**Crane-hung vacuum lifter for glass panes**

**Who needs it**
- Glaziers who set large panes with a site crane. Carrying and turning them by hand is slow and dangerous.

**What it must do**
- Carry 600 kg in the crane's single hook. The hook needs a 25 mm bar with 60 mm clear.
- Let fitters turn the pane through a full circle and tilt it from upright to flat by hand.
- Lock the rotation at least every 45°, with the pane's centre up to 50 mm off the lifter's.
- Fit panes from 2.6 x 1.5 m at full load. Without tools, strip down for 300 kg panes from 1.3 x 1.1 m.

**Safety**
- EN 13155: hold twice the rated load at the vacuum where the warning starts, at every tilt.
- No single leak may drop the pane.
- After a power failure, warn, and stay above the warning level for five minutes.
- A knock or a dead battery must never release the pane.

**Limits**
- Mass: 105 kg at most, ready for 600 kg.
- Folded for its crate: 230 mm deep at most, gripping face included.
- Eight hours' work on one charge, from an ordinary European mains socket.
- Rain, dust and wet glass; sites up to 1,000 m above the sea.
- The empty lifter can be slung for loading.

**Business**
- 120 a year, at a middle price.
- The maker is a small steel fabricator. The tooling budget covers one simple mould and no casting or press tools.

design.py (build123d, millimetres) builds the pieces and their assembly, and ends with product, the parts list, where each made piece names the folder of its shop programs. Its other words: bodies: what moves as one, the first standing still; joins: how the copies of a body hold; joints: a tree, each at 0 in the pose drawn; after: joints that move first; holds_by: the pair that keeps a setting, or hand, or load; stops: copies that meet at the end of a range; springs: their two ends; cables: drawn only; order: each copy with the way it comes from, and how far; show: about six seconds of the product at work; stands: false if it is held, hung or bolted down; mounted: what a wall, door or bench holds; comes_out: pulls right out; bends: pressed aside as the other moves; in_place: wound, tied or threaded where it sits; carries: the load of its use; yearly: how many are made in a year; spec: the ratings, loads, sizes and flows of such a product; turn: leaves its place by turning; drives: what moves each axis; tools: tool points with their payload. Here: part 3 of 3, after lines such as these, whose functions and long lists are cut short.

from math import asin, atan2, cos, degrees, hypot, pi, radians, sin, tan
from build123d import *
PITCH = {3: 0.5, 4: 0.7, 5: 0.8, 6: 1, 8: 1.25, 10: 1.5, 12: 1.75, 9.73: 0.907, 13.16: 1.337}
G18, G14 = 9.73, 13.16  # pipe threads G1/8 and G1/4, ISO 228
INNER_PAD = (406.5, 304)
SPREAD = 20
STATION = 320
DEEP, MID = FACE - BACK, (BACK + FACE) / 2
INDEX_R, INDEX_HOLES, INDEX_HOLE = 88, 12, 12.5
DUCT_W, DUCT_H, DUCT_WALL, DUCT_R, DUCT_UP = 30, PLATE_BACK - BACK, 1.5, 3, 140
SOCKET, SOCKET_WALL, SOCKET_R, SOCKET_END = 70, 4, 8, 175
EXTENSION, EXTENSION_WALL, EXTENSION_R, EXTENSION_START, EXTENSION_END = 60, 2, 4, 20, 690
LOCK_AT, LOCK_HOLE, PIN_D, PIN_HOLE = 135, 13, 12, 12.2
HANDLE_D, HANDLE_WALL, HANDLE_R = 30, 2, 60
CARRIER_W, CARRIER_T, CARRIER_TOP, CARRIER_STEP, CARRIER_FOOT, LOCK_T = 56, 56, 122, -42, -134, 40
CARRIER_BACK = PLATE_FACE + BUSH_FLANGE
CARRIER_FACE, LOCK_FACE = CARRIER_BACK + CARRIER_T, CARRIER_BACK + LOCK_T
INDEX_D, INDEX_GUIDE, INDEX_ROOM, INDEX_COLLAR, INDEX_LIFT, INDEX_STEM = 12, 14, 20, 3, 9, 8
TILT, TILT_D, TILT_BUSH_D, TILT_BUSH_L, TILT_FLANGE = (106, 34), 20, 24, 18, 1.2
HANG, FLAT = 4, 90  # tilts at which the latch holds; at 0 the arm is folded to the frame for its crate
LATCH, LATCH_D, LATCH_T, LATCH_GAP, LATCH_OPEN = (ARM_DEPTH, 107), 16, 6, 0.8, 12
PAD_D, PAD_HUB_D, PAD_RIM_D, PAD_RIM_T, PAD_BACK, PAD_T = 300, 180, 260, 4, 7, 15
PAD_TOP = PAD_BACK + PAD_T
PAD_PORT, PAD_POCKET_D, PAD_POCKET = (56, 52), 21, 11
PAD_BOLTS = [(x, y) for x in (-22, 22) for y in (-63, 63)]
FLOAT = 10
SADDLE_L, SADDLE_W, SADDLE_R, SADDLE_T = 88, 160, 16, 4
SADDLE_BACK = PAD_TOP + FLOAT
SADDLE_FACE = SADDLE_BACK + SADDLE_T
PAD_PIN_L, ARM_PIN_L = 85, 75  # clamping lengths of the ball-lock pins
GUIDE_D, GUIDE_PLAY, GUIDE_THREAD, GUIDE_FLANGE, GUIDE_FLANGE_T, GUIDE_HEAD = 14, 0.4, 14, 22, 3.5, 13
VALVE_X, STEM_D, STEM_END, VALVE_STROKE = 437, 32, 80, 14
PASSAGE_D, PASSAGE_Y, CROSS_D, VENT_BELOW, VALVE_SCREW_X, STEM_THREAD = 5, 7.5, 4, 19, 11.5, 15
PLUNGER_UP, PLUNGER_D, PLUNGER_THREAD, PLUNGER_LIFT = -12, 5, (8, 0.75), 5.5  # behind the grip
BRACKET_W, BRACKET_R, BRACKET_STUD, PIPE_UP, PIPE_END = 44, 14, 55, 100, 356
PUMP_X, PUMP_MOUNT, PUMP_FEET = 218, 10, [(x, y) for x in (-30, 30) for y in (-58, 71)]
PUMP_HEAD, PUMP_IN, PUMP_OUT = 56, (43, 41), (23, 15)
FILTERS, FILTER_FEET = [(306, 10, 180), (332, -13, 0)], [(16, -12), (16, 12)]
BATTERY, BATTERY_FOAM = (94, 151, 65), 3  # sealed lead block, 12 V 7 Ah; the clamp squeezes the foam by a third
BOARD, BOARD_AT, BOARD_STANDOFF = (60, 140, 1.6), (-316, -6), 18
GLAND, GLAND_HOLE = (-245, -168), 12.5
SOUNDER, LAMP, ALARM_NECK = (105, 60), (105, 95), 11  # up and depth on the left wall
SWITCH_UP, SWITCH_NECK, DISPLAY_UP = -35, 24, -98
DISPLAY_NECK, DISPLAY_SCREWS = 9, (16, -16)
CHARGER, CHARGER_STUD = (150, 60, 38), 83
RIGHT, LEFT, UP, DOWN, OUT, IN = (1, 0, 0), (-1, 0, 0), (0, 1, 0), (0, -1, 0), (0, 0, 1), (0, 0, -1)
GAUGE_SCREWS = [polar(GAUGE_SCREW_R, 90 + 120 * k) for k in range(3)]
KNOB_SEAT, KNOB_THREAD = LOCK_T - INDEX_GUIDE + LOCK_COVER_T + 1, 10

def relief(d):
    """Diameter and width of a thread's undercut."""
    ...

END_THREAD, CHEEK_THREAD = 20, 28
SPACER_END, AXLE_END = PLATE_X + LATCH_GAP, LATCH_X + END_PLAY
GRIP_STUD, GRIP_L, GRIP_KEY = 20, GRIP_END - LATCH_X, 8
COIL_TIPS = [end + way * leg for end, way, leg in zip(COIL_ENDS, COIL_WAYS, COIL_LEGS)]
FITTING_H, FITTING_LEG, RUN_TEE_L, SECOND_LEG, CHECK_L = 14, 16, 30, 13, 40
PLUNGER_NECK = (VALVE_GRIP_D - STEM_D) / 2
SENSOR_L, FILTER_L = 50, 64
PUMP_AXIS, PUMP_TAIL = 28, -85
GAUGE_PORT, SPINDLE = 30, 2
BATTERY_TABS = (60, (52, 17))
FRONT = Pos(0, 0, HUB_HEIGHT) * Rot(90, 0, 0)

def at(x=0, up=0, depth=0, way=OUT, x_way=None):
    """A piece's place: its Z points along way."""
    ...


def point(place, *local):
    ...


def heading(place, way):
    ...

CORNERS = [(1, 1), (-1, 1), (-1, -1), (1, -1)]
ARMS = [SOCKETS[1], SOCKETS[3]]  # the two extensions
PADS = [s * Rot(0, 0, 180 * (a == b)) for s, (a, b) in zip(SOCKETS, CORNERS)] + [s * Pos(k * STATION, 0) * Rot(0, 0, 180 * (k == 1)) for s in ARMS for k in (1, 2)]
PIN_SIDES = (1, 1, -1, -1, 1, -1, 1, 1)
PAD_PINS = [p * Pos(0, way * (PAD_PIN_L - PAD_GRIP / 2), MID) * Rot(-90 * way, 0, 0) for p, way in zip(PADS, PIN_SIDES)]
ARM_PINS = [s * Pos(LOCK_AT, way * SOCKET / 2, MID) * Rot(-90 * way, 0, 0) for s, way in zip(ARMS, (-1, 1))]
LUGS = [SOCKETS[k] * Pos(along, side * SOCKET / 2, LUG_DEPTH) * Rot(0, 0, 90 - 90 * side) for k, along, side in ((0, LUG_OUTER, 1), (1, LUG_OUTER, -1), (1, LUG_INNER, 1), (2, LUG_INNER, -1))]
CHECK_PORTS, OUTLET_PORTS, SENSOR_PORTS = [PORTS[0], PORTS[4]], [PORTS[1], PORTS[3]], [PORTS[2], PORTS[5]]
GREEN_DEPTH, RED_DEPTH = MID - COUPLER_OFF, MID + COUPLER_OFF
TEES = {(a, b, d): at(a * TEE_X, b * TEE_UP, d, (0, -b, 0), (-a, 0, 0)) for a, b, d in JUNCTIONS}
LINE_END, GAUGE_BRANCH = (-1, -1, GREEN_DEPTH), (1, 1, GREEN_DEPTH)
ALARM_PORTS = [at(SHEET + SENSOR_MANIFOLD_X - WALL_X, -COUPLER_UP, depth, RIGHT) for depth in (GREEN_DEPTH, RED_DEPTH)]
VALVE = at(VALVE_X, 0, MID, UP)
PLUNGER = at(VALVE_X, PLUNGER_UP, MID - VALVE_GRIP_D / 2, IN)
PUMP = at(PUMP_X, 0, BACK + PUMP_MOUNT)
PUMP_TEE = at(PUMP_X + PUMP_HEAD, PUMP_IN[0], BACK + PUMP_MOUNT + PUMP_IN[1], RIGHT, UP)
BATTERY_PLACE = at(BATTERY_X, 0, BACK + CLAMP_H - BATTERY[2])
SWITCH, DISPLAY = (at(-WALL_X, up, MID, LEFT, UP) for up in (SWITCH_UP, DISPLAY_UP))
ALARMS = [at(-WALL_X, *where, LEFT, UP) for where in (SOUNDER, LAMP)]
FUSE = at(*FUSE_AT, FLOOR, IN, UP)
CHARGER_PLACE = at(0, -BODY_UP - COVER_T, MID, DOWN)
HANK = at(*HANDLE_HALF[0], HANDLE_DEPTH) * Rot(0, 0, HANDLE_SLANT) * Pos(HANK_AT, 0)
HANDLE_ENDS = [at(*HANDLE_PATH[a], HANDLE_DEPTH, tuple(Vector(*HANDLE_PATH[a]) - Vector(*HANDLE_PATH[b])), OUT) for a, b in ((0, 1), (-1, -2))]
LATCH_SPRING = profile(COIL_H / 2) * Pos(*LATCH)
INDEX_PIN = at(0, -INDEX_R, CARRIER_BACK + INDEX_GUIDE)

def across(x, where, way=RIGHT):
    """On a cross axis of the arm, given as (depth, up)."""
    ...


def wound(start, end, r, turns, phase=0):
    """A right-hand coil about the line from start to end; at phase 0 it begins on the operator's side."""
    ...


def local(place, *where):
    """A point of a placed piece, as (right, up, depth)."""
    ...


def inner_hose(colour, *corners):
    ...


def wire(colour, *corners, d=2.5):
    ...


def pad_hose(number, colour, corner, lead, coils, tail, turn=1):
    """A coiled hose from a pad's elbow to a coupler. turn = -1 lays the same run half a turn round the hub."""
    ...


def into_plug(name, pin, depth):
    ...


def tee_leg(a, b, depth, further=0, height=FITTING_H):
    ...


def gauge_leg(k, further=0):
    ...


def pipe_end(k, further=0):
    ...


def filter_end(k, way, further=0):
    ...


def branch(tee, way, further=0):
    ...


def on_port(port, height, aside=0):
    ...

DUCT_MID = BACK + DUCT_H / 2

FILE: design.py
PAD_HOSES = [
    *[pad_hose(k, "green", (1, 1), [], wound((438, 148, 56), (499, 148, 56), 26, 6.75),
               [((524, 168, 82), (1, -0.2, 0)), ((550, 160, 58), (0, -0.2, -1)), ((526, 152, 33), (-1, -0.1, 0)), ((492, 149, 43), (-1, 0, 0.35))], turn) for k, turn in ((1, 1), (3, -1))],
    *[pad_hose(k, "red", (-1, 1), [], wound((-499, 222, 69), (-499, 179, 69), 26, 4.75, 270), [], turn) for k, turn in ((2, 1), (4, -1))],
    # The middle pads' hoses pass behind their tubes, so that no coil stands out toward arm and hook
    *[pad_hose(k, "green", (-1, 1), [((-582, 420, 37), (0.5, -0.85, -0.1)), ((-596, 372, 32), (-0.7, -1, 0)), ((-628, 324, 35), (-0.1, -1, 0.15))],
               wound((-602, 294, 70), (-578, 172, 70), 27, 6, 180), [((-490, 149, 50), (1, -0.1, 0.1))], turn) for k, turn in ((5, 1), (7, -1))],
    *[pad_hose(k, "red", (-1, -1), [((-1052, 396, 45), (0.6, -0.8, 0)), ((-1004, 378, 48), (1, 0.1, 0.2))], wound((-978, 366, 70), (-546, -60, 70), 18, 6.5, 270),
               [((-520, -88, 58), (1, -0.4, 0.1)), ((-478, -126, 84), (0.65, -0.65, 0.4))], turn) for k, turn in ((6, 1), (8, -1))],
]
INNER_HOSES = [
    # pump to check valves
    inner_hose("black", branch(PUMP_TEE, 1), branch(PUMP_TEE, 1, 24), on_port(CHECK_PORTS[0], CHECK_L + 42), on_port(CHECK_PORTS[0], CHECK_L)),
    inner_hose("black", branch(PUMP_TEE, -1), branch(PUMP_TEE, -1, 107), on_port(CHECK_PORTS[1], CHECK_L + 34), on_port(CHECK_PORTS[1], CHECK_L)),
    # green: upper reservoir, slide valve, filter, right couplers, left couplers
    inner_hose("green", on_port(OUTLET_PORTS[0], FITTING_H, FITTING_LEG + 2), on_port(OUTLET_PORTS[0], FITTING_H, 44), pipe_end(0, 108), pipe_end(0)),
    inner_hose("green", pipe_end(1), pipe_end(1, PIPE_END - FILTERS[0][0]), filter_end(0, 1, 12), filter_end(0, 1)),
    inner_hose("green", filter_end(0, -1), filter_end(0, -1, 22), (FILTERS[0][0], -80, GREEN_DEPTH), tee_leg(1, -1, GREEN_DEPTH, 28), tee_leg(1, -1, GREEN_DEPTH)),
    inner_hose("green", tee_leg(*GAUGE_BRANCH), tee_leg(*GAUGE_BRANCH, 30), (235, DUCT_UP, DUCT_MID), (-235, DUCT_UP, DUCT_MID), tee_leg(-1, 1, GREEN_DEPTH, 62), tee_leg(-1, 1, GREEN_DEPTH)),
    # red: lower reservoir, slide valve, filter, right couplers, left couplers
    inner_hose("red", on_port(OUTLET_PORTS[1], FITTING_H, FITTING_LEG + 2), on_port(OUTLET_PORTS[1], FITTING_H, 47), pipe_end(2, 81), pipe_end(2)),
    inner_hose("red", pipe_end(3), pipe_end(3, PIPE_END - FILTERS[1][0]), filter_end(1, -1, 12), filter_end(1, -1)),
    inner_hose("red", filter_end(1, 1), filter_end(1, 1, 22), (305, 75, RED_DEPTH), tee_leg(1, 1, RED_DEPTH, 32), tee_leg(1, 1, RED_DEPTH)),
    inner_hose("red", tee_leg(1, -1, RED_DEPTH), tee_leg(1, -1, RED_DEPTH, 45), (235, -DUCT_UP - 6, DUCT_MID), (-235, -DUCT_UP - 6, DUCT_MID), tee_leg(-1, -1, RED_DEPTH, 40), tee_leg(-1, -1, RED_DEPTH)),
    # Each gauge ends a branch of its own, in a loop that lets the cover rise 150 mm for a hand to reach the elbow.
    inner_hose("green", tee_leg(*GAUGE_BRANCH, 0, FITTING_H + SECOND_LEG), tee_leg(*GAUGE_BRANCH, 72, FITTING_H + SECOND_LEG), (262, 196, 65), gauge_leg(0, 28), gauge_leg(0)),
    inner_hose("red", tee_leg(-1, 1, RED_DEPTH), tee_leg(-1, 1, RED_DEPTH, 80), (-254, 196, 65), gauge_leg(1, 28), gauge_leg(1)),
    # upper to lower couplers
    *[inner_hose(colour, on_port(TEES[a, 1, depth], RUN_TEE_L + SECOND_LEG * ((a, 1, depth) == GAUGE_BRANCH)), on_port(TEES[a, -1, depth], RUN_TEE_L))
      for a in (1, -1) for colour, depth in (("green", GREEN_DEPTH), ("red", RED_DEPTH))],
]
PLUS_TAB, MINUS_TAB = (local(BATTERY_PLACE, -BATTERY[0] / 2 - 6, BATTERY_TABS[0], z) for z in BATTERY_TABS[1])
WIRES = [
    wire("red", PLUS_TAB, (-281, 60, PLUS_TAB[2]), local(FUSE, 3, 0, -56), local(FUSE, 3, 0, -34)),
    wire("red", local(FUSE, -3, 0, -34), local(FUSE, -3, 0, -54), *into_plug("J1", 1, 91)),
    wire("black", MINUS_TAB, (-282, 60, MINUS_TAB[2]), (-284, 40, 84), (-288, -12, 84), *into_plug("J1", 2, 82)),
    *[wire("red", local(SWITCH, x, 0, -SWITCH_NECK), *into_plug("J2", pin, 98)) for pin, x in ((1, 3), (2, -3))],
    *[wire(colour, local(PUMP, x, PUMP_TAIL - 8, PUMP_AXIS), local(PUMP, x, PUMP_TAIL - 20, PUMP_AXIS), (190, up, DUCT_MID), (-215, up, DUCT_MID), (-270, up + 35, 78), *into_plug("J3", pin, 87 - 5 * pin))
      for colour, pin, x, up in (("red", 1, 12, 3 - DUCT_UP), ("black", 2, -12, 8 - DUCT_UP))],
    wire("grey", on_port(SENSOR_PORTS[0], SENSOR_L), on_port(SENSOR_PORTS[0], SENSOR_L + 40), (-275, 88, 80), *into_plug("J5", 2, 80), d=4),
    wire("grey", on_port(SENSOR_PORTS[1], SENSOR_L), on_port(SENSOR_PORTS[1], SENSOR_L + 30), (-272, -92, 99), (-290, -50, 99), *into_plug("J6", 2, 99), d=4),
    wire("grey", on_port(ALARM_PORTS[0], SENSOR_L), on_port(ALARM_PORTS[0], SENSOR_L + 15), (-273, -114, 54), (-322, -96, 66), (-326, -60, 102), (-319, -25, 102), *into_plug("J8", 2.5, 96), d=4),
    wire("grey", on_port(ALARM_PORTS[1], SENSOR_L), on_port(ALARM_PORTS[1], SENSOR_L + 17), (-272, -116, 102), (-311, -70, 102), *into_plug("J9", 2.5, 102), d=4),
    *[wire(colour, local(DISPLAY, x, 0, -6), (-338 - x, DISPLAY_UP + x, MID), *into_plug("J7", pin, 78), d=1.6) for colour, pin, x in (("red", 1, 2), ("black", 2, -2))],
    *[wire(colour, local(unit_place, -3, y, -ALARM_NECK), local(unit_place, -14, y, -ALARM_NECK - 3), (-358, 76, depth - y), *into_plug(plug, pin, depth - y), d=1.6)
      for unit_place, plug, depth in zip(ALARMS, ("J10", "J11"), (74, 83)) for colour, pin, y in (("red", 1, 1.5), ("black", 2, -1.5))],
    wire("black", local(CHARGER_PLACE, -CHARGER[0] / 2, 0, 20), local(CHARGER_PLACE, -125, 0, 20), (-160, -300, 18), (GLAND[0], -215, 18), (*GLAND, 18), (*GLAND, 88), (-262, -112, 90), *into_plug("J4", 1.5, 90), d=4),
    wire("black", local(CHARGER_PLACE, CHARGER[0] / 2, 0, 20), local(CHARGER_PLACE, 95, 0, 20), (128, -362, 95), (160, -395, 120), local(HANK, -25, HANDLE_D / 2 + 26, 0), d=5),
]


# ---------------------------------------------------------------- the product
GREY, RED, ZINC, BLACK = "#c3c9d2 paint", "#b3122a paint", "zinc steel", "blackened steel"
S355, S235, ALLOY, BRONZE = "structural steel S355", "mild steel S235", "alloy steel 42CrMo4", "phosphor bronze"
SHEET_ALUMINIUM, ALUMINIUM, EPDM = "aluminium 5052-H32", "aluminium 6061-T6", "rubber EPDM"
C45, WEAR_STEEL, SPRING_STEEL = "steel C45", "wear steel 450 HB", "spring steel"
STAINLESS, HARD_STAINLESS = "stainless steel 304", "stainless steel 420"


def thread(d, start, end, male=True, pitch=None):
    return {"male": male, "d": d, "pitch": pitch or PITCH[d], "from": list(start), "to": list(end)}


def stud_thread(d, length, pitch=None):
    return [thread(d, (0, 0, 0), (0, 0, -length), pitch=pitch)]


def made(material, finish, *names, **more):
    return {name: {"folder": name.lower().replace(" ", "_"), "material": material, "finish": finish, **more} for name in names}

def standard(size, *names):
    return {name: {"bought": size, **({"finish": ZINC} if size.startswith(("ISO7380", "ISO10642")) else {})} for name in names}


def unit(name, material, finish, grams, **more):
    return {"bought": name, "material": material, "finish": finish, "grams": grams, **more}


def each(name, numbers):
    return [f"{name}-{k}" for k in (range(1, numbers + 1) if isinstance(numbers, int) else numbers)]


def put(copies, way=OUT, travel=120, place=FRONT):
    return {"put": [copies] if isinstance(copies, str) else copies, "from": heading(place, way), "travel": travel}


def first(copy):
    return {"put": [copy]}


def group(name, steps, way=OUT, travel=120, place=FRONT):
    return [{"group": name, "steps": steps}, put("@" + name, way, travel, place)]


def rock(clear):
    """How far a pad rocks on its pin before its saddle meets the tube, whose face is clear from the pin."""
    arm = MID - SADDLE_FACE
    return round(degrees(atan2(arm, SADDLE_L / 2) - asin(clear / hypot(arm, SADDLE_L / 2))), 2)


NUMBERS = range(1, 9)
CLINCHED = {"Right": ("Pump stud", "Filter stud"), "Left": ("Clamp stud", "Standoff")}
HOLDERS = [("frame", f"Socket-{k}", rock(SOCKET / 2)) for k in (1, 2, 3, 4)] + [(f"extension {k}", f"Extension-{k}", rock(EXTENSION / 2)) for k in (1, 1, 2, 2)]
GAUGE_NAME, PUMP_NAME = "vacuum gauge 63 mm, 0 to -1 bar, G1/8 at the back", "diaphragm vacuum pump with brushed motor 12 V 42 W, 30 l/min, -0.85 bar"
BANJO_NAME, PLUNGER_NAME = "long push-in banjo G1/8, 6 mm, hollow bolt with hexagon socket", "stainless indexing plunger M8 x 0.75, pin 5, sprung 5 to 15 N, with knob"
PAD_PIN_NAME, ARM_PIN_NAME = (f"ball-lock pin 12 x {grip} with T-handle" for grip in (PAD_PIN_L, ARM_PIN_L))


def ears(k):
    return each("Saddle ear", (2 * k - 1, 2 * k))


def pin(owner, k):
    return [f"{owner} pin{part}-{k}" for part in ("", " handle", " catch")]


def guides(k):
    return each("Guide bolt", range(4 * k - 3, 4 * k + 1))


def tank_steps(k):
    inward, ends = (0, 2 * k - 3, 0), (2 * k - 1, 2 * k)
    return [first(f"Reservoir-{k}"), put(each("Port boss", range(3 * k - 2, 3 * k + 1)), inward, 20), put(f"End cap-{ends[0]}", RIGHT, 20), put(f"End cap-{ends[1]}", LEFT, 20), put(each("Doubler", ends), (0, 3 - 2 * k, 0), 20)]


def manifold_steps(k):
    (a, b), block = CORNERS[k - 1], ("Manifold-1", "Manifold-2", "Sensor manifold-1", "Manifold-3")[k - 1]
    fittings = ["Twin tee-1", *each("Run tee", 3), "End fitting-1", *each("Run tee", (4, 5, 6))]
    return [{"group": f"manifold {k}", "steps": [first(block), put(fittings[2 * k - 2:2 * k], (0, -b, 0), 20), *[put(each("Alarm switch", 2), RIGHT, 20)] * (k == 3)]},
            {"put": [f"@manifold {k}"], "path": [heading(FRONT, (-a * 24, 0, 0)), heading(FRONT, (0, 0, 110))]}, put(each("Coupler", (2 * k - 1, 2 * k)), (a, 0, 0), 20)]


def shims(k):
    return each("Extension shim", range(4 * k - 3, 4 * k + 1))


def cover_steps(k, ring_name):
    gauge = [f"Gauge {part}-{k}" for part in ("case", "dial", "needle", "window")]
    return group(f"cover {k}", [first(f"Side cover-{k}"), put(gauge, IN, 30), put(ring_name, OUT, 20), put(each("Gauge screw", range(3 * k - 2, 3 * k + 1)), OUT, 20), put(f"Gauge elbow-{k}", IN, 20)])


def pad_steps(k):
    saddle = group(f"saddle {k}", [first(f"Pad saddle-{k}"), put(ears(k), OUT, 20)], OUT, 30)
    steps = [first(f"Pad back-{k}"), put(f"Pad rubber-{k}", IN, 30), put(f"Pad screen-{k}", OUT, 20), put(f"Pad elbow-{k}", OUT, 20), put(f"Pad spring-{k}", OUT, 30), *saddle, put(guides(k), OUT, 40)]
    return [*group(f"pad {k}", steps, IN), put(pin("Pad", k), OUT, 100, PAD_PINS[k - 1])]


product = {
    "name": "Vacuum glass lifter, 600 kg",
    "yearly": 120,
    "pieces": {
        # 42CrMo4 is bought hardened and tempered; the bushes are greased as they go in.
        **made(S355, GREY, "Centre plate", "Reservoir", "End cap", "Doubler", "Recess wall", "Corner gusset", "Socket", "Sling lug", "Extension", "Arm tube", "Side plate"),
        **made(WEAR_STEEL, GREY, "Latch plate"),
        **made(S235, GREY, "Port boss", "Duct", "Right floor", "Left floor", "Right wall", "Left wall", "Cover tab", "Handle", "Pin sleeve"),
        **made(C45, GREY, "Latch grip", threads=[thread(10, (0, 0, relief(10)[1]), (0, 0, GRIP_STUD))]),
        **made(S235, ZINC, "Latch spacer", threads=[thread(10, (0, 0, a * SPACER_END), (0, 0, a * (SPACER_END - END_THREAD)), False) for a in (1, -1)]),
        **made(S355, ZINC, "Hook cheek", "Pad saddle", "Saddle ear", "Hub washer"),
        **made(S235, ZINC, "Battery clamp"),
        **made(S235, RED, "Valve bracket"),
        **made(ALLOY, ZINC, "Hook axle", "Tilt pin", "Hub shaft"),
        **made(C45, ZINC, "Cheek pin", "Latch axle"),
        **made(C45, BLACK, "Hub carrier"),
        **made(S235, BLACK, "Lock cover"),
        **made(ALLOY, BLACK, "Catch pin", "Stop pin"),
        **made(HARD_STAINLESS, "stainless steel", "Index pin"),
        **made(STAINLESS, "stainless steel", "Index spring", "Extension shim"),
        **made(BRONZE, "bronze", "Root bush", "Nose bush", "Tilt bush", "Index bush"),
        **made(SPRING_STEEL, ZINC, "Pad spring"),
        **made(SPRING_STEEL, ZINC, "Latch spring", flexible=True),
        **made(SHEET_ALUMINIUM, RED, "Side cover", "Upper strip", "Lower strip"),
        "Red gauge ring": {"folder": "gauge_ring", "material": SHEET_ALUMINIUM, "finish": RED},
        "Green gauge ring": {"folder": "gauge_ring", "material": SHEET_ALUMINIUM, "finish": "#17704a paint"},
        **made(ALUMINIUM, "aluminium", "Manifold", "Sensor manifold", "Valve stem"),
        **made(ALUMINIUM, "black paint", "Valve grip"),
        **made(ALUMINIUM, "aluminium", "Pad back", threads=[thread(8, (*p, PAD_TOP), (*p, PAD_BACK), False) for p in PAD_BOLTS]),
        **made(ALLOY, ZINC, "Guide bolt", threads=[thread(8, (0, 0, -relief(8)[1]), (0, 0, -GUIDE_THREAD))]),
        **made(EPDM, "#434955 rubber", "Pad rubber"),
        **made("foam", "black foam", "Battery pad"),
        **made("FR4", "green", "Control board"),
        **standard("ISO7380 M3x8", "Gauge screw", "Board screw", "Display screw"),
        **standard("ISO7380 M4x10", "Lock screw", "Strip screw"),
        **standard("ISO7380 M4x16", "Stem screw"),
        **standard("ISO7380 M5x10", "Cover screw"),
        **standard("ISO7380 M10x20", "Axle screw", "Latch screw"),
        **standard("ISO7380 M10x30", "Cheek screw"),
        **standard("ISO10642 M8x16", "Flange screw"),
        **standard("ISO4017 M12x40", "Hub screw"),
        **standard("ISO7040 M12", "Tilt nut"),
        **standard("ISO10511 M4", "Charger nut", "Filter nut", "Pump nut", "Clamp nut"),
        **standard("ISO7040 M5", "Bracket nut"),
        **standard("ISO4035 M16x1", "Switch nut"),
        **standard("ISO4035 M12x1", "Fuse holder nut", "Alarm nut"),
        **standard("ISO4035 M12x1.5", "Gland nut"),
        **standard("GLAND M12", "Cable gland"),
        **standard("ISO7089 M10", "Axle washer"),
        **standard("ISO7089 M12", "Tilt washer"),
        **standard("ISO2338 4x12", "Hub dowel"),
        **standard(f"STANDOFF M3x{BOARD_STANDOFF}", "Standoff"),
        **standard("STUD M4x12", "Charger stud", "Filter stud", "Clamp stud"),
        **standard("STUD M4x6", "Pump stud"),
        **standard("STUD M5x15", "Bracket stud"),
        **standard("ORING 28x2", "Valve seal"),
        "Cheek washer": unit("thick washer DIN 7349, 10.5 x 25 x 4", "steel", ZINC, 13),
        "Pad pin": unit(PAD_PIN_NAME, "stainless steel", "stainless steel", 95),
        "Pad pin handle": unit(PAD_PIN_NAME, "PA6", "black plastic", 8),
        "Extension pin": unit(ARM_PIN_NAME, "stainless steel", "stainless steel", 86),
        "Extension pin handle": unit(ARM_PIN_NAME, "PA6", "black plastic", 8),
        "Pad pin catch": unit(PAD_PIN_NAME, "stainless spring steel 301", "stainless steel", 0.3, flexible=True),
        "Extension pin catch": unit(ARM_PIN_NAME, "stainless spring steel 301", "stainless steel", 0.3, flexible=True),
        "Index knob": unit("mushroom knob 30, M6", "PA6", "black plastic", 10, threads=[thread(6, (0, 0, 0), (0, 0, KNOB_THREAD + 2), False)]),
        "Arm plug": unit("ribbed tube plug 60 x 60 x 3", "LDPE", "black plastic", 14),
        "Extension plug": unit("ribbed tube plug 60 x 60 x 2", "LDPE", "black plastic", 14),
        "Handle plug": unit("ribbed tube plug 30 x 2", "LDPE", "black plastic", 3),
        "Duct bush": unit("edge bush for tube 30 x 15", "LDPE", "black plastic", 0.7),
        "Vent": unit("push-in vent grille 30 x 24 with sealed flange and breathable membrane", "PA6", "black plastic", 5),
        "Gauge case": unit(GAUGE_NAME, "stainless steel", "stainless steel", 130, threads=[thread(G18, (0, 0, -GAUGE_PORT), (0, 0, 9 - GAUGE_PORT), False)] + [thread(3, (*p, 0), (*p, -3), False) for p in GAUGE_SCREWS]),
        "Gauge dial": unit(GAUGE_NAME, "aluminium", "white paint", 8),
        "Gauge needle": unit(GAUGE_NAME, "aluminium", "black paint", 1),
        "Gauge window": unit(GAUGE_NAME, "PC", "clear", 5),
        "Coupler": unit("self-sealing quick coupler NW 5, G1/4, with plug for hose 8 x 6", "brass", "nickel", 55, threads=stud_thread(G14, 9)),
        "Pad elbow": unit("swivel elbow G1/8 for hose 8 x 6", "brass", "dark grey plastic", 18, threads=stud_thread(G18, 6)),
        "Pad screen": unit("sintered filter disc 8.6 x 3", "sintered bronze", "bronze", 1),
        "Run tee": unit("push-in run tee G1/8, 6 mm", "brass", "nickel", 16, threads=stud_thread(G18, 6)),
        "Twin tee": unit("push-in run tee G1/8 with two branches, 6 mm", "brass", "nickel", 24, threads=stud_thread(G18, 6)),
        "Branch tee": unit("push-in branch tee G1/8, 6 mm", "brass", "nickel", 16, threads=stud_thread(G18, 6)),
        "End fitting": unit("push-in fitting G1/8, 6 mm", "brass", "nickel", 12, threads=stud_thread(G18, 6)),
        "Gauge elbow": unit("push-in elbow G1/8, 6 mm", "brass", "nickel", 14, threads=stud_thread(G18, 6)),
        "Reservoir elbow": unit("push-in elbow G1/4, 6 mm", "brass", "nickel", 20, threads=stud_thread(G14, 6)),
        "Valve elbow": unit(BANJO_NAME, "brass", "nickel", 30),
        "Banjo bolt": unit(BANJO_NAME, "brass", "nickel", 14, threads=stud_thread(G18, 6)),
        "Plunger body": unit(PLUNGER_NAME, "stainless steel", "stainless steel", 8, threads=stud_thread(PLUNGER_THREAD[0], PLUNGER_NECK, PLUNGER_THREAD[1])),
        "Plunger pin": unit(PLUNGER_NAME, "stainless steel", "black plastic", 7),
        "Drain plug": unit("screw plug G1/8 with sealing ring and hexagon socket", "steel", ZINC, 8, threads=stud_thread(G18, 6)),
        "Check valve": unit("vacuum check valve G1/4, 6 mm, NBR seat, opens at 20 mbar, flow from the thread", "brass", "brass", 40, threads=stud_thread(G14, 9)),
        "Filter": unit("in-line vacuum filter with water trap, 6 mm, on its bracket", "PC", "light grey plastic", 35),
        "Silencer": unit("sintered silencer G1/8", "sintered bronze", "bronze", 8, threads=stud_thread(G18, 6)),
        "Vacuum switch": unit("vacuum switch G1/4, 12 V 0.5 A, closes at -0.68 bar, opens at -0.65", "brass", "brass", 80, threads=stud_thread(G14, 9)),
        "Alarm switch": unit("two-point vacuum switch G1/4, 12 V 0.5 A, contacts close at -0.10 and -0.60 bar", "brass", "brass", 80, threads=stud_thread(G14, 9)),
        "Pump rotor": unit(PUMP_NAME, "steel", "steel", 140),
        "Vacuum pump": unit(PUMP_NAME, "aluminium", "dark grey paint", 1050, threads=[thread(G18, (PUMP_HEAD, *p), (PUMP_HEAD - 9, *p), False) for p in (PUMP_IN, PUMP_OUT)]),
        "Pump mount": unit("rubber mount 15 x 10, M4", "rubber NR", "black rubber", 6, threads=[thread(4, (0, 0, PUMP_MOUNT), (0, 0, PUMP_MOUNT + 10)), thread(4, (0, 0, 0), (0, 0, 5), False)]),
        "Battery": unit("sealed lead battery 12 V 7 Ah", "ABS", "dark grey plastic", 2200),
        "Main switch": unit("latching flush push-button switch 12 V 10 A, M16", "stainless steel", "stainless steel", 20, threads=stud_thread(16, 16, 1)),
        "Fuse holder": unit("panel fuse holder with fuse 5 x 20, 10 A slow", "PA6", "black plastic", 10, threads=stud_thread(12, 12, 1)),
        "Sounder": unit("pulsing piezo panel sounder 6 to 15 V 0.4 W, 100 dB at 1 m, IP65, M12", "ABS", "black plastic", 20, threads=stud_thread(12, ALARM_NECK, 1)),
        "Warning lamp": unit("flashing red LED panel lamp 6 to 15 V 0.3 W, IP65, M12", "PC", "#c0281e plastic", 8, threads=stud_thread(12, ALARM_NECK, 1)),
        "Charge display": unit("LED battery indicator 12 V 0.2 W, two M3 inserts", "ABS", "light grey plastic", 40, threads=[thread(3, (x, 0, 0), (x, 0, 7), False) for x in DISPLAY_SCREWS]),
        "Charger": unit("sealed battery charger 12 V 2 A, double insulated", "PC", "#2b4a7a plastic", 450),
        "Mains lead": unit("charger lead 2 m with Europlug", "PVC", "black plastic", 110),
        "Charger strap": unit("hook-and-loop strap 22 mm", "fabric", "black fabric", 5),
        "Lead strap": unit("hook-and-loop strap 40 mm", "fabric", "black fabric", 8),
    },
    "bodies": {
        "arm": ["Arm tube-1"],
        "latch": [*each("Latch plate", 2), "Latch spacer-1", "Latch grip-1", "Latch screw-1"],
        "carrier": ["Hub carrier-1", "Root bush-1", "Nose bush-1", *each("Tilt bush", 2), "Index bush-1", "Catch pin-1", "Stop pin-1", "Lock cover-1", *each("Lock screw", 4), "Index spring-1"],
        "index pin": ["Index pin-1", "Index knob-1"],
        "frame": [copy for name, count in {
            "Centre plate": 1, "Hub shaft": 1, "Flange screw": 4, "Hub dowel": 1, "Hub washer": 1, "Hub screw": 1, "Reservoir": 2, "End cap": 4, "Doubler": 4, "Port boss": 6, "Drain plug": 2,
            "Recess wall": 2, "Duct": 2, "Duct bush": 4, "Right floor": 1, "Left floor": 1, "Right wall": 1, "Left wall": 1, "Socket": 4, "Sling lug": 4, "Cover tab": 4, "Corner gusset": 4, "Handle": 1, "Handle plug": 2,
            "Side cover": 2, "Cover screw": 8, "Upper strip": 1, "Lower strip": 1, "Strip screw": 8, "Green gauge ring": 1, "Red gauge ring": 1, "Gauge case": 2, "Gauge dial": 2,
            "Gauge needle": 2, "Gauge window": 2, "Gauge screw": 6, "Valve bracket": 1, "Bracket stud": 2, "Bracket nut": 2, "Valve stem": 1, "Valve seal": 6, "Stem screw": 4, "Valve elbow": 4, "Banjo bolt": 4,
            "Manifold": 3, "Sensor manifold": 1, "Coupler": 8, "Run tee": 6, "Twin tee": 1, "End fitting": 1, "Branch tee": 1, "Gauge elbow": 2, "Check valve": 2, "Reservoir elbow": 2,
            "Vacuum switch": 2, "Alarm switch": 2, "Sounder": 1, "Warning lamp": 1, "Alarm nut": 2, "Filter": 2,
            "Filter stud": 4, "Filter nut": 4, "Vacuum pump": 1, "Pump mount": 4, "Pump stud": 4, "Pump nut": 4, "Silencer": 1, "Battery pad": 1, "Battery": 1, "Battery clamp": 1, "Clamp stud": 4, "Clamp nut": 4, "Standoff": 4,
            "Control board": 1, "Board screw": 4, "Main switch": 1, "Fuse holder": 1, "Charge display": 1, "Display screw": 2, "Switch nut": 1, "Fuse holder nut": 1, "Vent": 2, "Cable gland": 1, "Gland nut": 1, "Charger": 1,
            "Charger strap": 1, "Charger stud": 2, "Charger nut": 2, "Mains lead": 1, "Lead strap": 1}.items() for copy in each(name, count)],
        "pump rotor": ["Pump rotor-1"],
        "valve grip": ["Valve grip-1", "Plunger body-1"],
        "plunger": ["Plunger pin-1"],
        **{f"extension {k}": [f"Extension-{k}", f"Extension plug-{k}", *each("Pin sleeve", (2 * k - 1, 2 * k)), *shims(k)] for k in (1, 2)},
        **{f"extension pin {k}": pin("Extension", k) for k in (1, 2)},
        **{f"saddle {k}": [f"Pad saddle-{k}", *ears(k), *pin("Pad", k), f"Pad spring-{k}"] for k in NUMBERS},
        **{f"pad {k}": [f"Pad back-{k}", f"Pad rubber-{k}", f"Pad elbow-{k}", f"Pad screen-{k}", *guides(k)] for k in NUMBERS},
    },
    "joins": [
        # MAG welds; those of the reservoirs are leak-tested
        *[[f"Side plate-{k}", "Arm tube-1", "weld"] for k in (1, 2)],
        *[[f"Port boss-{k}", f"Reservoir-{(k + 2) // 3}", "weld"] for k in range(1, 7)],
        *[[f"{name}-{k}", f"Reservoir-{(k + 1) // 2}", "weld"] for name in ("End cap", "Doubler") for k in range(1, 5)],
        *[[f"{name}-{k}", "Centre plate-1", "weld"] for name in ("Recess wall", "Reservoir", "Duct") for k in (1, 2)],
        *[[f"Recess wall-{a}", f"Reservoir-{b}", "weld"] for a in (1, 2) for b in (1, 2)],
        *[[f"Socket-{a}", f"End cap-{b}", "weld"] for a, b in ((1, 1), (2, 2), (3, 4), (4, 3))],
        *[[f"{side} floor-1", other, "weld"] for side, k in (("Right", 1), ("Left", 2)) for other in (f"Recess wall-{k}", f"{side} wall-1", "Reservoir-1", "Reservoir-2")],
        *[[f"{side} {part}-1", f"Socket-{k}", "weld"] for side, k in (("Right", 1), ("Left", 2), ("Left", 3), ("Right", 4)) for part in ("wall", "floor")],
        *[[f"Sling lug-{a}", f"Socket-{b}", "weld"] for a, b in ((1, 1), (2, 2), (3, 2), (4, 3))],
        *[[f"Corner gusset-{k + 1}", other, "weld"] for k in range(4) for other in (f"Recess wall-{k // 2 + 1}", f"Reservoir-{k % 2 + 1}")],
        *[[f"Cover tab-{k + 1}", ("Right wall-1", "Left wall-1")[k // 2], "weld"] for k in range(4)],
        *[["Handle-1", socket_copy, "weld"] for socket_copy in each("Socket", 4)],
        *[[f"Pin sleeve-{k}", f"Extension-{(k + 1) // 2}", "weld"] for k in range(1, 5)],
        *[[shim_copy, f"Extension-{k}", "weld"] for k in (1, 2) for shim_copy in shims(k)],
        *[[ear_copy, f"Pad saddle-{k}", "weld"] for k in NUMBERS for ear_copy in ears(k)],
        *[[copy, "Hub carrier-1", "press"] for copy in ("Root bush-1", "Nose bush-1", "Tilt bush-1", "Tilt bush-2", "Index bush-1", "Catch pin-1", "Stop pin-1")],
        ["Hub dowel-1", "Hub shaft-1", "press"],
        # Studs and standoffs are clinched into their sheets
        *[[copy, f"{side} floor-1", "press"] for side, names in CLINCHED.items() for name in names for copy in each(name, 4)],
        *[[f"{name}-{k}", other, "press"] for k in (1, 2) for name, other in (("Charger stud", "Lower strip-1"), ("Bracket stud", "Valve bracket-1"))],
        ["Arm plug-1", "Arm tube-1", "press"],
        *[[f"{name}-{k}", other, "press"] for k in (1, 2) for name, other in (("Vent", "Left floor-1"), ("Handle plug", "Handle-1"), ("Extension plug", f"Extension-{k}"))],
        *[[f"Duct bush-{k}", f"Duct-{(k + 1) // 2}", "press"] for k in range(1, 5)],
        *[[f"Pad rubber-{k}", f"Pad back-{k}", "overmould"] for k in NUMBERS],
        # The balls of a pad's pin lock behind the far ear until its button is pressed
        *[[f"Pad pin catch-{k}", ears(k)[side > 0], "snap"] for k, side in zip(NUMBERS, PIN_SIDES)],
        ["Battery pad-1", "Left floor-1", "glue"],
        ["Charger strap-1", "Charger-1", "tie"], ["Lead strap-1", "Handle-1", "tie"], ["Lead strap-1", "Mains lead-1", "tie"],
    ],
    "joints": [
        {"name": "latch", "type": "hinge", "on": "arm", "moves": "latch", "at": point(across(0, LATCH)), "axis": [1, 0, 0], "range": [0, LATCH_OPEN]},
        # The latch holds the tilt at HANG by the catch pin, and at FLAT by the stop pin.
        {"name": "tilt", "type": "hinge", "on": "arm", "moves": "carrier", "at": point(across(0, TILT)), "axis": [-1, 0, 0], "range": [0, FLAT],
         "after": {"latch": LATCH_OPEN}, "holds_by": ["Latch plate-1", "Catch pin-1"]},
        {"name": "index pin", "type": "slide", "on": "carrier", "moves": "index pin", "at": point(INDEX_PIN), "axis": [0, -1, 0], "range": [0, INDEX_LIFT]},
        # The index pin drops into any of the twelve holes once its knob is let go.
        {"name": "rotation", "type": "hinge", "on": "carrier", "moves": "frame", "at": point(at(0, 0, CARRIER_BACK + CARRIER_T / 2)), "axis": [0, 1, 0],
         "after": {"index pin": INDEX_LIFT}, "holds_by": ["Index pin-1", "Centre plate-1"]},
        {"name": "pump", "type": "hinge", "on": "frame", "moves": "pump rotor", "at": point(PUMP, 0, 0, PUMP_AXIS), "axis": [0, 0, 1]},
        {"name": "valve", "type": "turn-slide", "on": "frame", "moves": "valve grip", "at": point(VALVE), "axis": [0, 0, 1],
         "range": {"slide": [0, VALVE_STROKE], "turn": [-180, 180]}, "after": {"plunger": PLUNGER_LIFT}, "holds_by": ["Plunger pin-1", "Valve stem-1"]},
        {"name": "plunger", "type": "slide", "on": "valve grip", "moves": "plunger", "at": point(PLUNGER), "axis": heading(PLUNGER, OUT), "range": [0, PLUNGER_LIFT],
         "holds_by": ["Plunger pin-1", "Plunger body-1"]},
        *[{"name": f"extension pin {k}", "type": "slide", "on": "frame", "moves": f"extension pin {k}", "at": point(p), "axis": heading(p, OUT), "range": [0, ARM_PIN_L + 15], "comes_out": True}
          for k, p in enumerate(ARM_PINS, 1)],
        *[{"name": f"extension {k}", "type": "slide", "on": "frame", "moves": f"extension {k}", "at": point(p, LOCK_AT, 0, MID), "axis": heading(p, RIGHT),
           "range": [0, SOCKET_END - EXTENSION_START], "comes_out": True, "after": {f"extension pin {k}": ARM_PIN_L + 15}, "holds_by": [f"Extension pin-{k}", f"Extension-{k}"]}
          for k, p in enumerate(ARMS, 1)],
        *[{"name": f"rock {k}", "type": "hinge", "on": body, "moves": f"saddle {k}", "at": point(p, 0, 0, MID), "axis": heading(p, UP), "range": [-angle, angle], "holds_by": "load"}
          for k, p, (body, _, angle) in zip(NUMBERS, PADS, HOLDERS)],
        *[{"name": f"float {k}", "type": "slide", "on": f"saddle {k}", "moves": f"pad {k}", "at": point(p, 0, 0, SADDLE_BACK), "axis": [0, -1, 0], "range": [0, FLOAT]}
          for k, p in zip(NUMBERS, PADS)],
    ],
    # The pump has the only motor; rotation and tilt are worked by hand.
    "drives": [{"joint": "pump", "by": ["Vacuum pump-1", "Pump rotor-1"], "rated": 0.1, "peak": 0.4, "speed": 18000}],
    "stops": [
        *[{"joint": "tilt", "at": angle, "between": ["Side plate-1", "Stop pin-1"]} for angle in (0, FLAT)],
        {"joint": "latch", "at": 0, "between": ["Latch plate-1", "Catch pin-1"]},
        {"joint": "latch", "at": LATCH_OPEN, "between": ["Latch spacer-1", "Side plate-1"]},
        {"joint": "index pin", "at": 0, "between": ["Index pin-1", "Index bush-1"]},
        {"joint": "index pin", "at": INDEX_LIFT, "between": ["Index pin-1", "Lock cover-1"]},
        *[{"joint": "valve.slide", "at": z, "between": ["Valve grip-1", "Valve bracket-1"]} for z in (0, VALVE_STROKE)],
        *[{"joint": f"rock {k}", "at": way * angle, "between": [f"Pad saddle-{k}", tube]} for k, (_, tube, angle) in zip(NUMBERS, HOLDERS) for way in (1, -1)],
        *[{"joint": f"float {k}", "at": z, "between": [f"Pad saddle-{k}", other]} for k in NUMBERS for z, other in ((0, guides(k)[0]), (FLOAT, f"Pad back-{k}"))],
    ],
    "bends": [[f"Extension pin catch-{k}", other] for k in (1, 2) for other in (f"Socket-{2 * k}", f"Extension-{k}", *shims(k)[1::2])],
    "springs": [
        {"copy": "Latch spring-1", "from": ["latch", point(LATCH_SPRING, *COIL_TIPS[0])], "to": ["arm", point(LATCH_SPRING, *COIL_TIPS[1])]},
        {"copy": "Index spring-1", "from": ["index pin", point(INDEX_PIN, 0, 0, INDEX_COLLAR)], "to": ["carrier", point(at(0, -INDEX_R, LOCK_FACE))]},
        *[{"copy": f"Pad spring-{k}", "from": [f"pad {k}", point(p, 0, 0, PAD_TOP - PAD_POCKET)], "to": [f"saddle {k}", point(p, 0, 0, SADDLE_BACK)]} for k, p in zip(NUMBERS, PADS)],
    ],
    # Main rail: 12 V from the 7 Ah battery, through the slow 10 A fuse to J1, 1.5 mm2; the charger feeds it at J4 with 2 A.
    # Main switch: J2. It stops pump and display; the check valves keep the vacuum, the gauges show it, and the crane stops the motion.
    # Pump, 3.5 A: J3, switched by Q1, behind a slow 5 A fuse of its own, which a stall blows first; 1 mm2 through the lower duct.
    # Reservoir switches, green J5 and red J6, 2 x 0.25 mm2, in series: the pump runs unless both are closed (-0.65 to -0.68 bar).
    # The pump's -0.85 bar, less 20 mbar in the check valve, reach that cut-out up to 1600 m above the sea.
    # Alarm switches on the pad side, green J8 and red J9, 4 x 0.25 mm2. Sounder (J10, 30 mA) and lamp (J11, 25 mA) work
    # unless both -0.60 bar contacts are closed and the rail is over 11.2 V: a broken lead or a pulled plug warns too.
    # Back-up rail: 9 V from a block on the board, through either -0.10 bar contact. So it sounds the alarm whenever
    # the pads hold a pane and the main rail is dead or switched off, and rests otherwise.
    # Charge display, 20 mA: J7, 2 x 0.25 mm2; it shares a resetting fuse of 0.2 A with the alarm. All of it turns with the frame, so no lead crosses the hub.
    "cables": PAD_HOSES + INNER_HOSES + WIRES,
    "order": [
        first("Centre plate-1"), put(each("Duct", 2), IN, 30), put("Recess wall-1", RIGHT, 30), put("Recess wall-2", LEFT, 30),
        *group("upper reservoir", tank_steps(1), UP, 40), *group("lower reservoir", tank_steps(2), DOWN, 40), put(each("Corner gusset", 4), OUT, 20),
        *[put(f"Socket-{k}", (a, 0, 0), 60) for k, (a, _) in enumerate(CORNERS, 1)],
        *[put(f"Sling lug-{k}", UP, 20, p) for k, p in enumerate(LUGS, 1)],
        *[step for side, names in CLINCHED.items() for step in group(f"{side} bay", [first(f"{side} floor-1"), *[put(each(name, 4), IN, 25) for name in names]], IN, 30)],
        put(["Right wall-1", "Left wall-1"]), put(each("Cover tab", 4), OUT, 20), put("Handle-1", OUT, 40),
        *[put(f"Handle plug-{k}", OUT, 20, p) for k, p in enumerate(HANDLE_ENDS, 1)],
        *[{"put": each("Duct bush", pair), "path": [heading(FRONT, (45 * way, 0, 0)), heading(FRONT, (0, 0, 90))]} for pair, way in (((1, 3), 1), ((2, 4), -1))],
        put(each("Vent", 2), IN, 20), put("Cable gland-1"), put("Gland nut-1", IN, 20),

        put("Hub shaft-1", IN), put(each("Flange screw", 4), IN, 30), put("Hub dowel-1", OUT, 20),
        *group("carrier", [first("Hub carrier-1"), put("Root bush-1", IN, 40), put(["Nose bush-1", "Index bush-1"], OUT, 50), put(["Tilt bush-1", "Catch pin-1", "Stop pin-1"], RIGHT), put("Tilt bush-2", LEFT, 40)]),
        put("Hub washer-1", OUT, 20), put("Hub screw-1", OUT, 40),
        # The knob is screwed on at the bench, with a spanner on the flats of the pin's collar.
        *group("index lock", [first("Index pin-1"), put("Index spring-1"), put("Lock cover-1"), put("Index knob-1", OUT, 20)]), put(each("Lock screw", 4), OUT, 20),

        *group("slide valve", [
            first("Valve bracket-1"), put(each("Bracket stud", 2), RIGHT, 20),
            *group("spool", [first("Valve stem-1"), put(each("Valve seal", (1, 2, 3)), UP, 100), put(each("Valve seal", (4, 5, 6)), DOWN, 100), put("Valve grip-1", UP, 170), put(["Plunger body-1", "Plunger pin-1"], IN, 20)], RIGHT, 60),
            put(each("Stem screw", (1, 2)), UP, 20), put(each("Stem screw", (3, 4)), DOWN, 20),
            *[put([f"Valve elbow-{k}", f"Banjo bolt-{k}"], UP if k < 3 else DOWN, 20) for k in range(1, 5)]], RIGHT, 40),
        put(each("Bracket nut", 2), LEFT, 20),  # then silicone fills the wall's slots round the valve's pipes
        put(["Main switch-1", "Charge display-1", "Sounder-1", "Warning lamp-1"], LEFT, 50), put(["Switch nut-1", *each("Alarm nut", 2), *each("Display screw", 2)], RIGHT, 40),
        put("Fuse holder-1", IN, 50), put("Fuse holder nut-1", OUT, 40),
        *[step for k in range(1, 5) for step in manifold_steps(k)],
        *[{"put": [f"{name}-{k}"], "path": [heading(FRONT, (0, 60 * way, 0)), heading(FRONT, (0, 0, 90))]} for k, way in ((1, -1), (2, 1)) for name in ("Reservoir elbow", "Check valve", "Vacuum switch")],
        put(each("Filter", 2)), put(each("Filter nut", 4), OUT, 12), put(each("Pump mount", 4), OUT, 20),
        *group("pump", [{"put": ["Vacuum pump-1", "Pump rotor-1"]}, put(["Branch tee-1", "Silencer-1"], RIGHT, 20)]), put(each("Pump nut", 4), OUT, 12),
        put("Battery pad-1"), put("Battery-1"), put("Battery clamp-1"), put(each("Clamp nut", 4), OUT, 12),
        put("Control board-1"), put(each("Board screw", 4), OUT, 12),
        *cover_steps(1, "Green gauge ring-1"), *cover_steps(2, "Red gauge ring-1"), put(each("Cover screw", 8), OUT, 20),
        put("Upper strip-1"),
        *group("lower strip", [first("Lower strip-1"), put(each("Charger stud", 2), UP, 20),
                               *group("charger", [first("Charger-1"), {"put": ["Charger strap-1"], "in_place": "wound"}], DOWN, 20), put(each("Charger nut", 2), DOWN, 20)]),
        put(each("Strip screw", 8), OUT, 20), put("Drain plug-1", UP, 12), put("Drain plug-2", DOWN, 12),
        put("Mains lead-1", UP, 30, HANK), {"put": ["Lead strap-1"], "in_place": "wound"},

        {"group": "arm", "steps": [
            first("Arm tube-1"), put("Side plate-1", RIGHT, 20), put("Side plate-2", LEFT, 20), put("Arm plug-1", UP, 30),
            put(each("Cheek pin", 2), LEFT), put("Hook cheek-2", LEFT, 20), put("Hook axle-1", RIGHT, 20), put("Hook cheek-1", RIGHT, 40),
            *[put(each(name, side), way, 30) for side, way in (((1, 2, 3), RIGHT), ((4, 5, 6), LEFT)) for name in ("Cheek washer", "Cheek screw")]]},
        {"put": ["@arm"], "path": [heading(FRONT, (0, -10, 0)), heading(FRONT, (0, 0, 120))]},
        put("Tilt pin-1", LEFT, 105), put("Tilt washer-1", RIGHT, 30), put("Tilt nut-1", RIGHT, 30),
        put("Latch spring-1", DOWN, 160), put("Latch spacer-1", RIGHT), put("Latch plate-1", RIGHT, 20), put("Latch plate-2", LEFT, 20),
        put("Latch axle-1", LEFT), *[put(f"Axle {name}-{k}", way, 30) for k, way in ((1, RIGHT), (2, LEFT)) for name in ("washer", "screw")],
        put("Latch grip-1", RIGHT, 30), put("Latch screw-1", LEFT, 30),

        *[step for k, p in enumerate(ARMS, 1) for step in (
            *group(f"extension {k}", [first(f"Extension-{k}"), put(each("Pin sleeve", (2 * k - 1, 2 * k)), UP, 80, p),
                                      *[put(copy, way, 10, p) for copy, way in zip(shims(k), (OUT, DOWN, IN, UP))], put(f"Extension plug-{k}", RIGHT, 30, p)], RIGHT, 180, p),
            put(pin("Extension", k), OUT, 90, ARM_PINS[k - 1]))],
        *[step for k in NUMBERS for step in pad_steps(k)],
    ],
    "show": [
        {"move": {**{f"float {k}": FLOAT for k in NUMBERS}, "plunger": PLUNGER_LIFT}, "seconds": 0.3},
        {"move": {"valve.slide": VALVE_STROKE}, "seconds": 0.3},
        {"move": {**{f"float {k}": 0 for k in NUMBERS}, "plunger": 0, "tilt": HANG, "index pin": INDEX_LIFT, "pump": 1080}, "seconds": 0.4},
        {"move": {"rotation": 180}, "seconds": 2},
        {"move": {"index pin": 0, "latch": LATCH_OPEN}, "seconds": 0.3},
        {"move": {"tilt": FLAT}, "seconds": 1.3},
        {"move": {"latch": 0}, "seconds": 0.3},
        {"move": {"latch": LATCH_OPEN}, "seconds": 0.3},
        {"move": {"tilt": HANG}, "seconds": 1.1},
        {"move": {"latch": 0}, "seconds": 0.2},
    ],
    "tools": [{"on": "Centre plate-1", "at": point(at()), "payload_kg": 600}],
    "carries": [{"on": each("Pad back", 8), "newtons": 5900}],
    "stands": False,
    "mounted": ["Hook axle-1"],  # it swings in the crane's hook: a flat pane hangs level, an upright one leans 15 degrees at full load
    "spec": {
        "grams": 84000,
        "size": [2 * (INNER_PAD[0] + 2 * STATION * cos(radians(SPREAD))) + PAD_D, 205, None],
        "volts": 12, "watts": 42,
        # The 0.68 bar lie below the atmosphere; shut, the valve also vents the pads
        "flows": [{"of": "air", "bar": 0.68, "in": point(VALVE, 0, -PASSAGE_Y, end * (STEM_END - 10)), "out": point(VALVE, 0, PASSAGE_Y, end * (STEM_END - 10)),
                   "open": {"valve.slide": VALVE_STROKE}, "shut": {"valve.slide": 0}} for end in (1, -1)],
    },
}
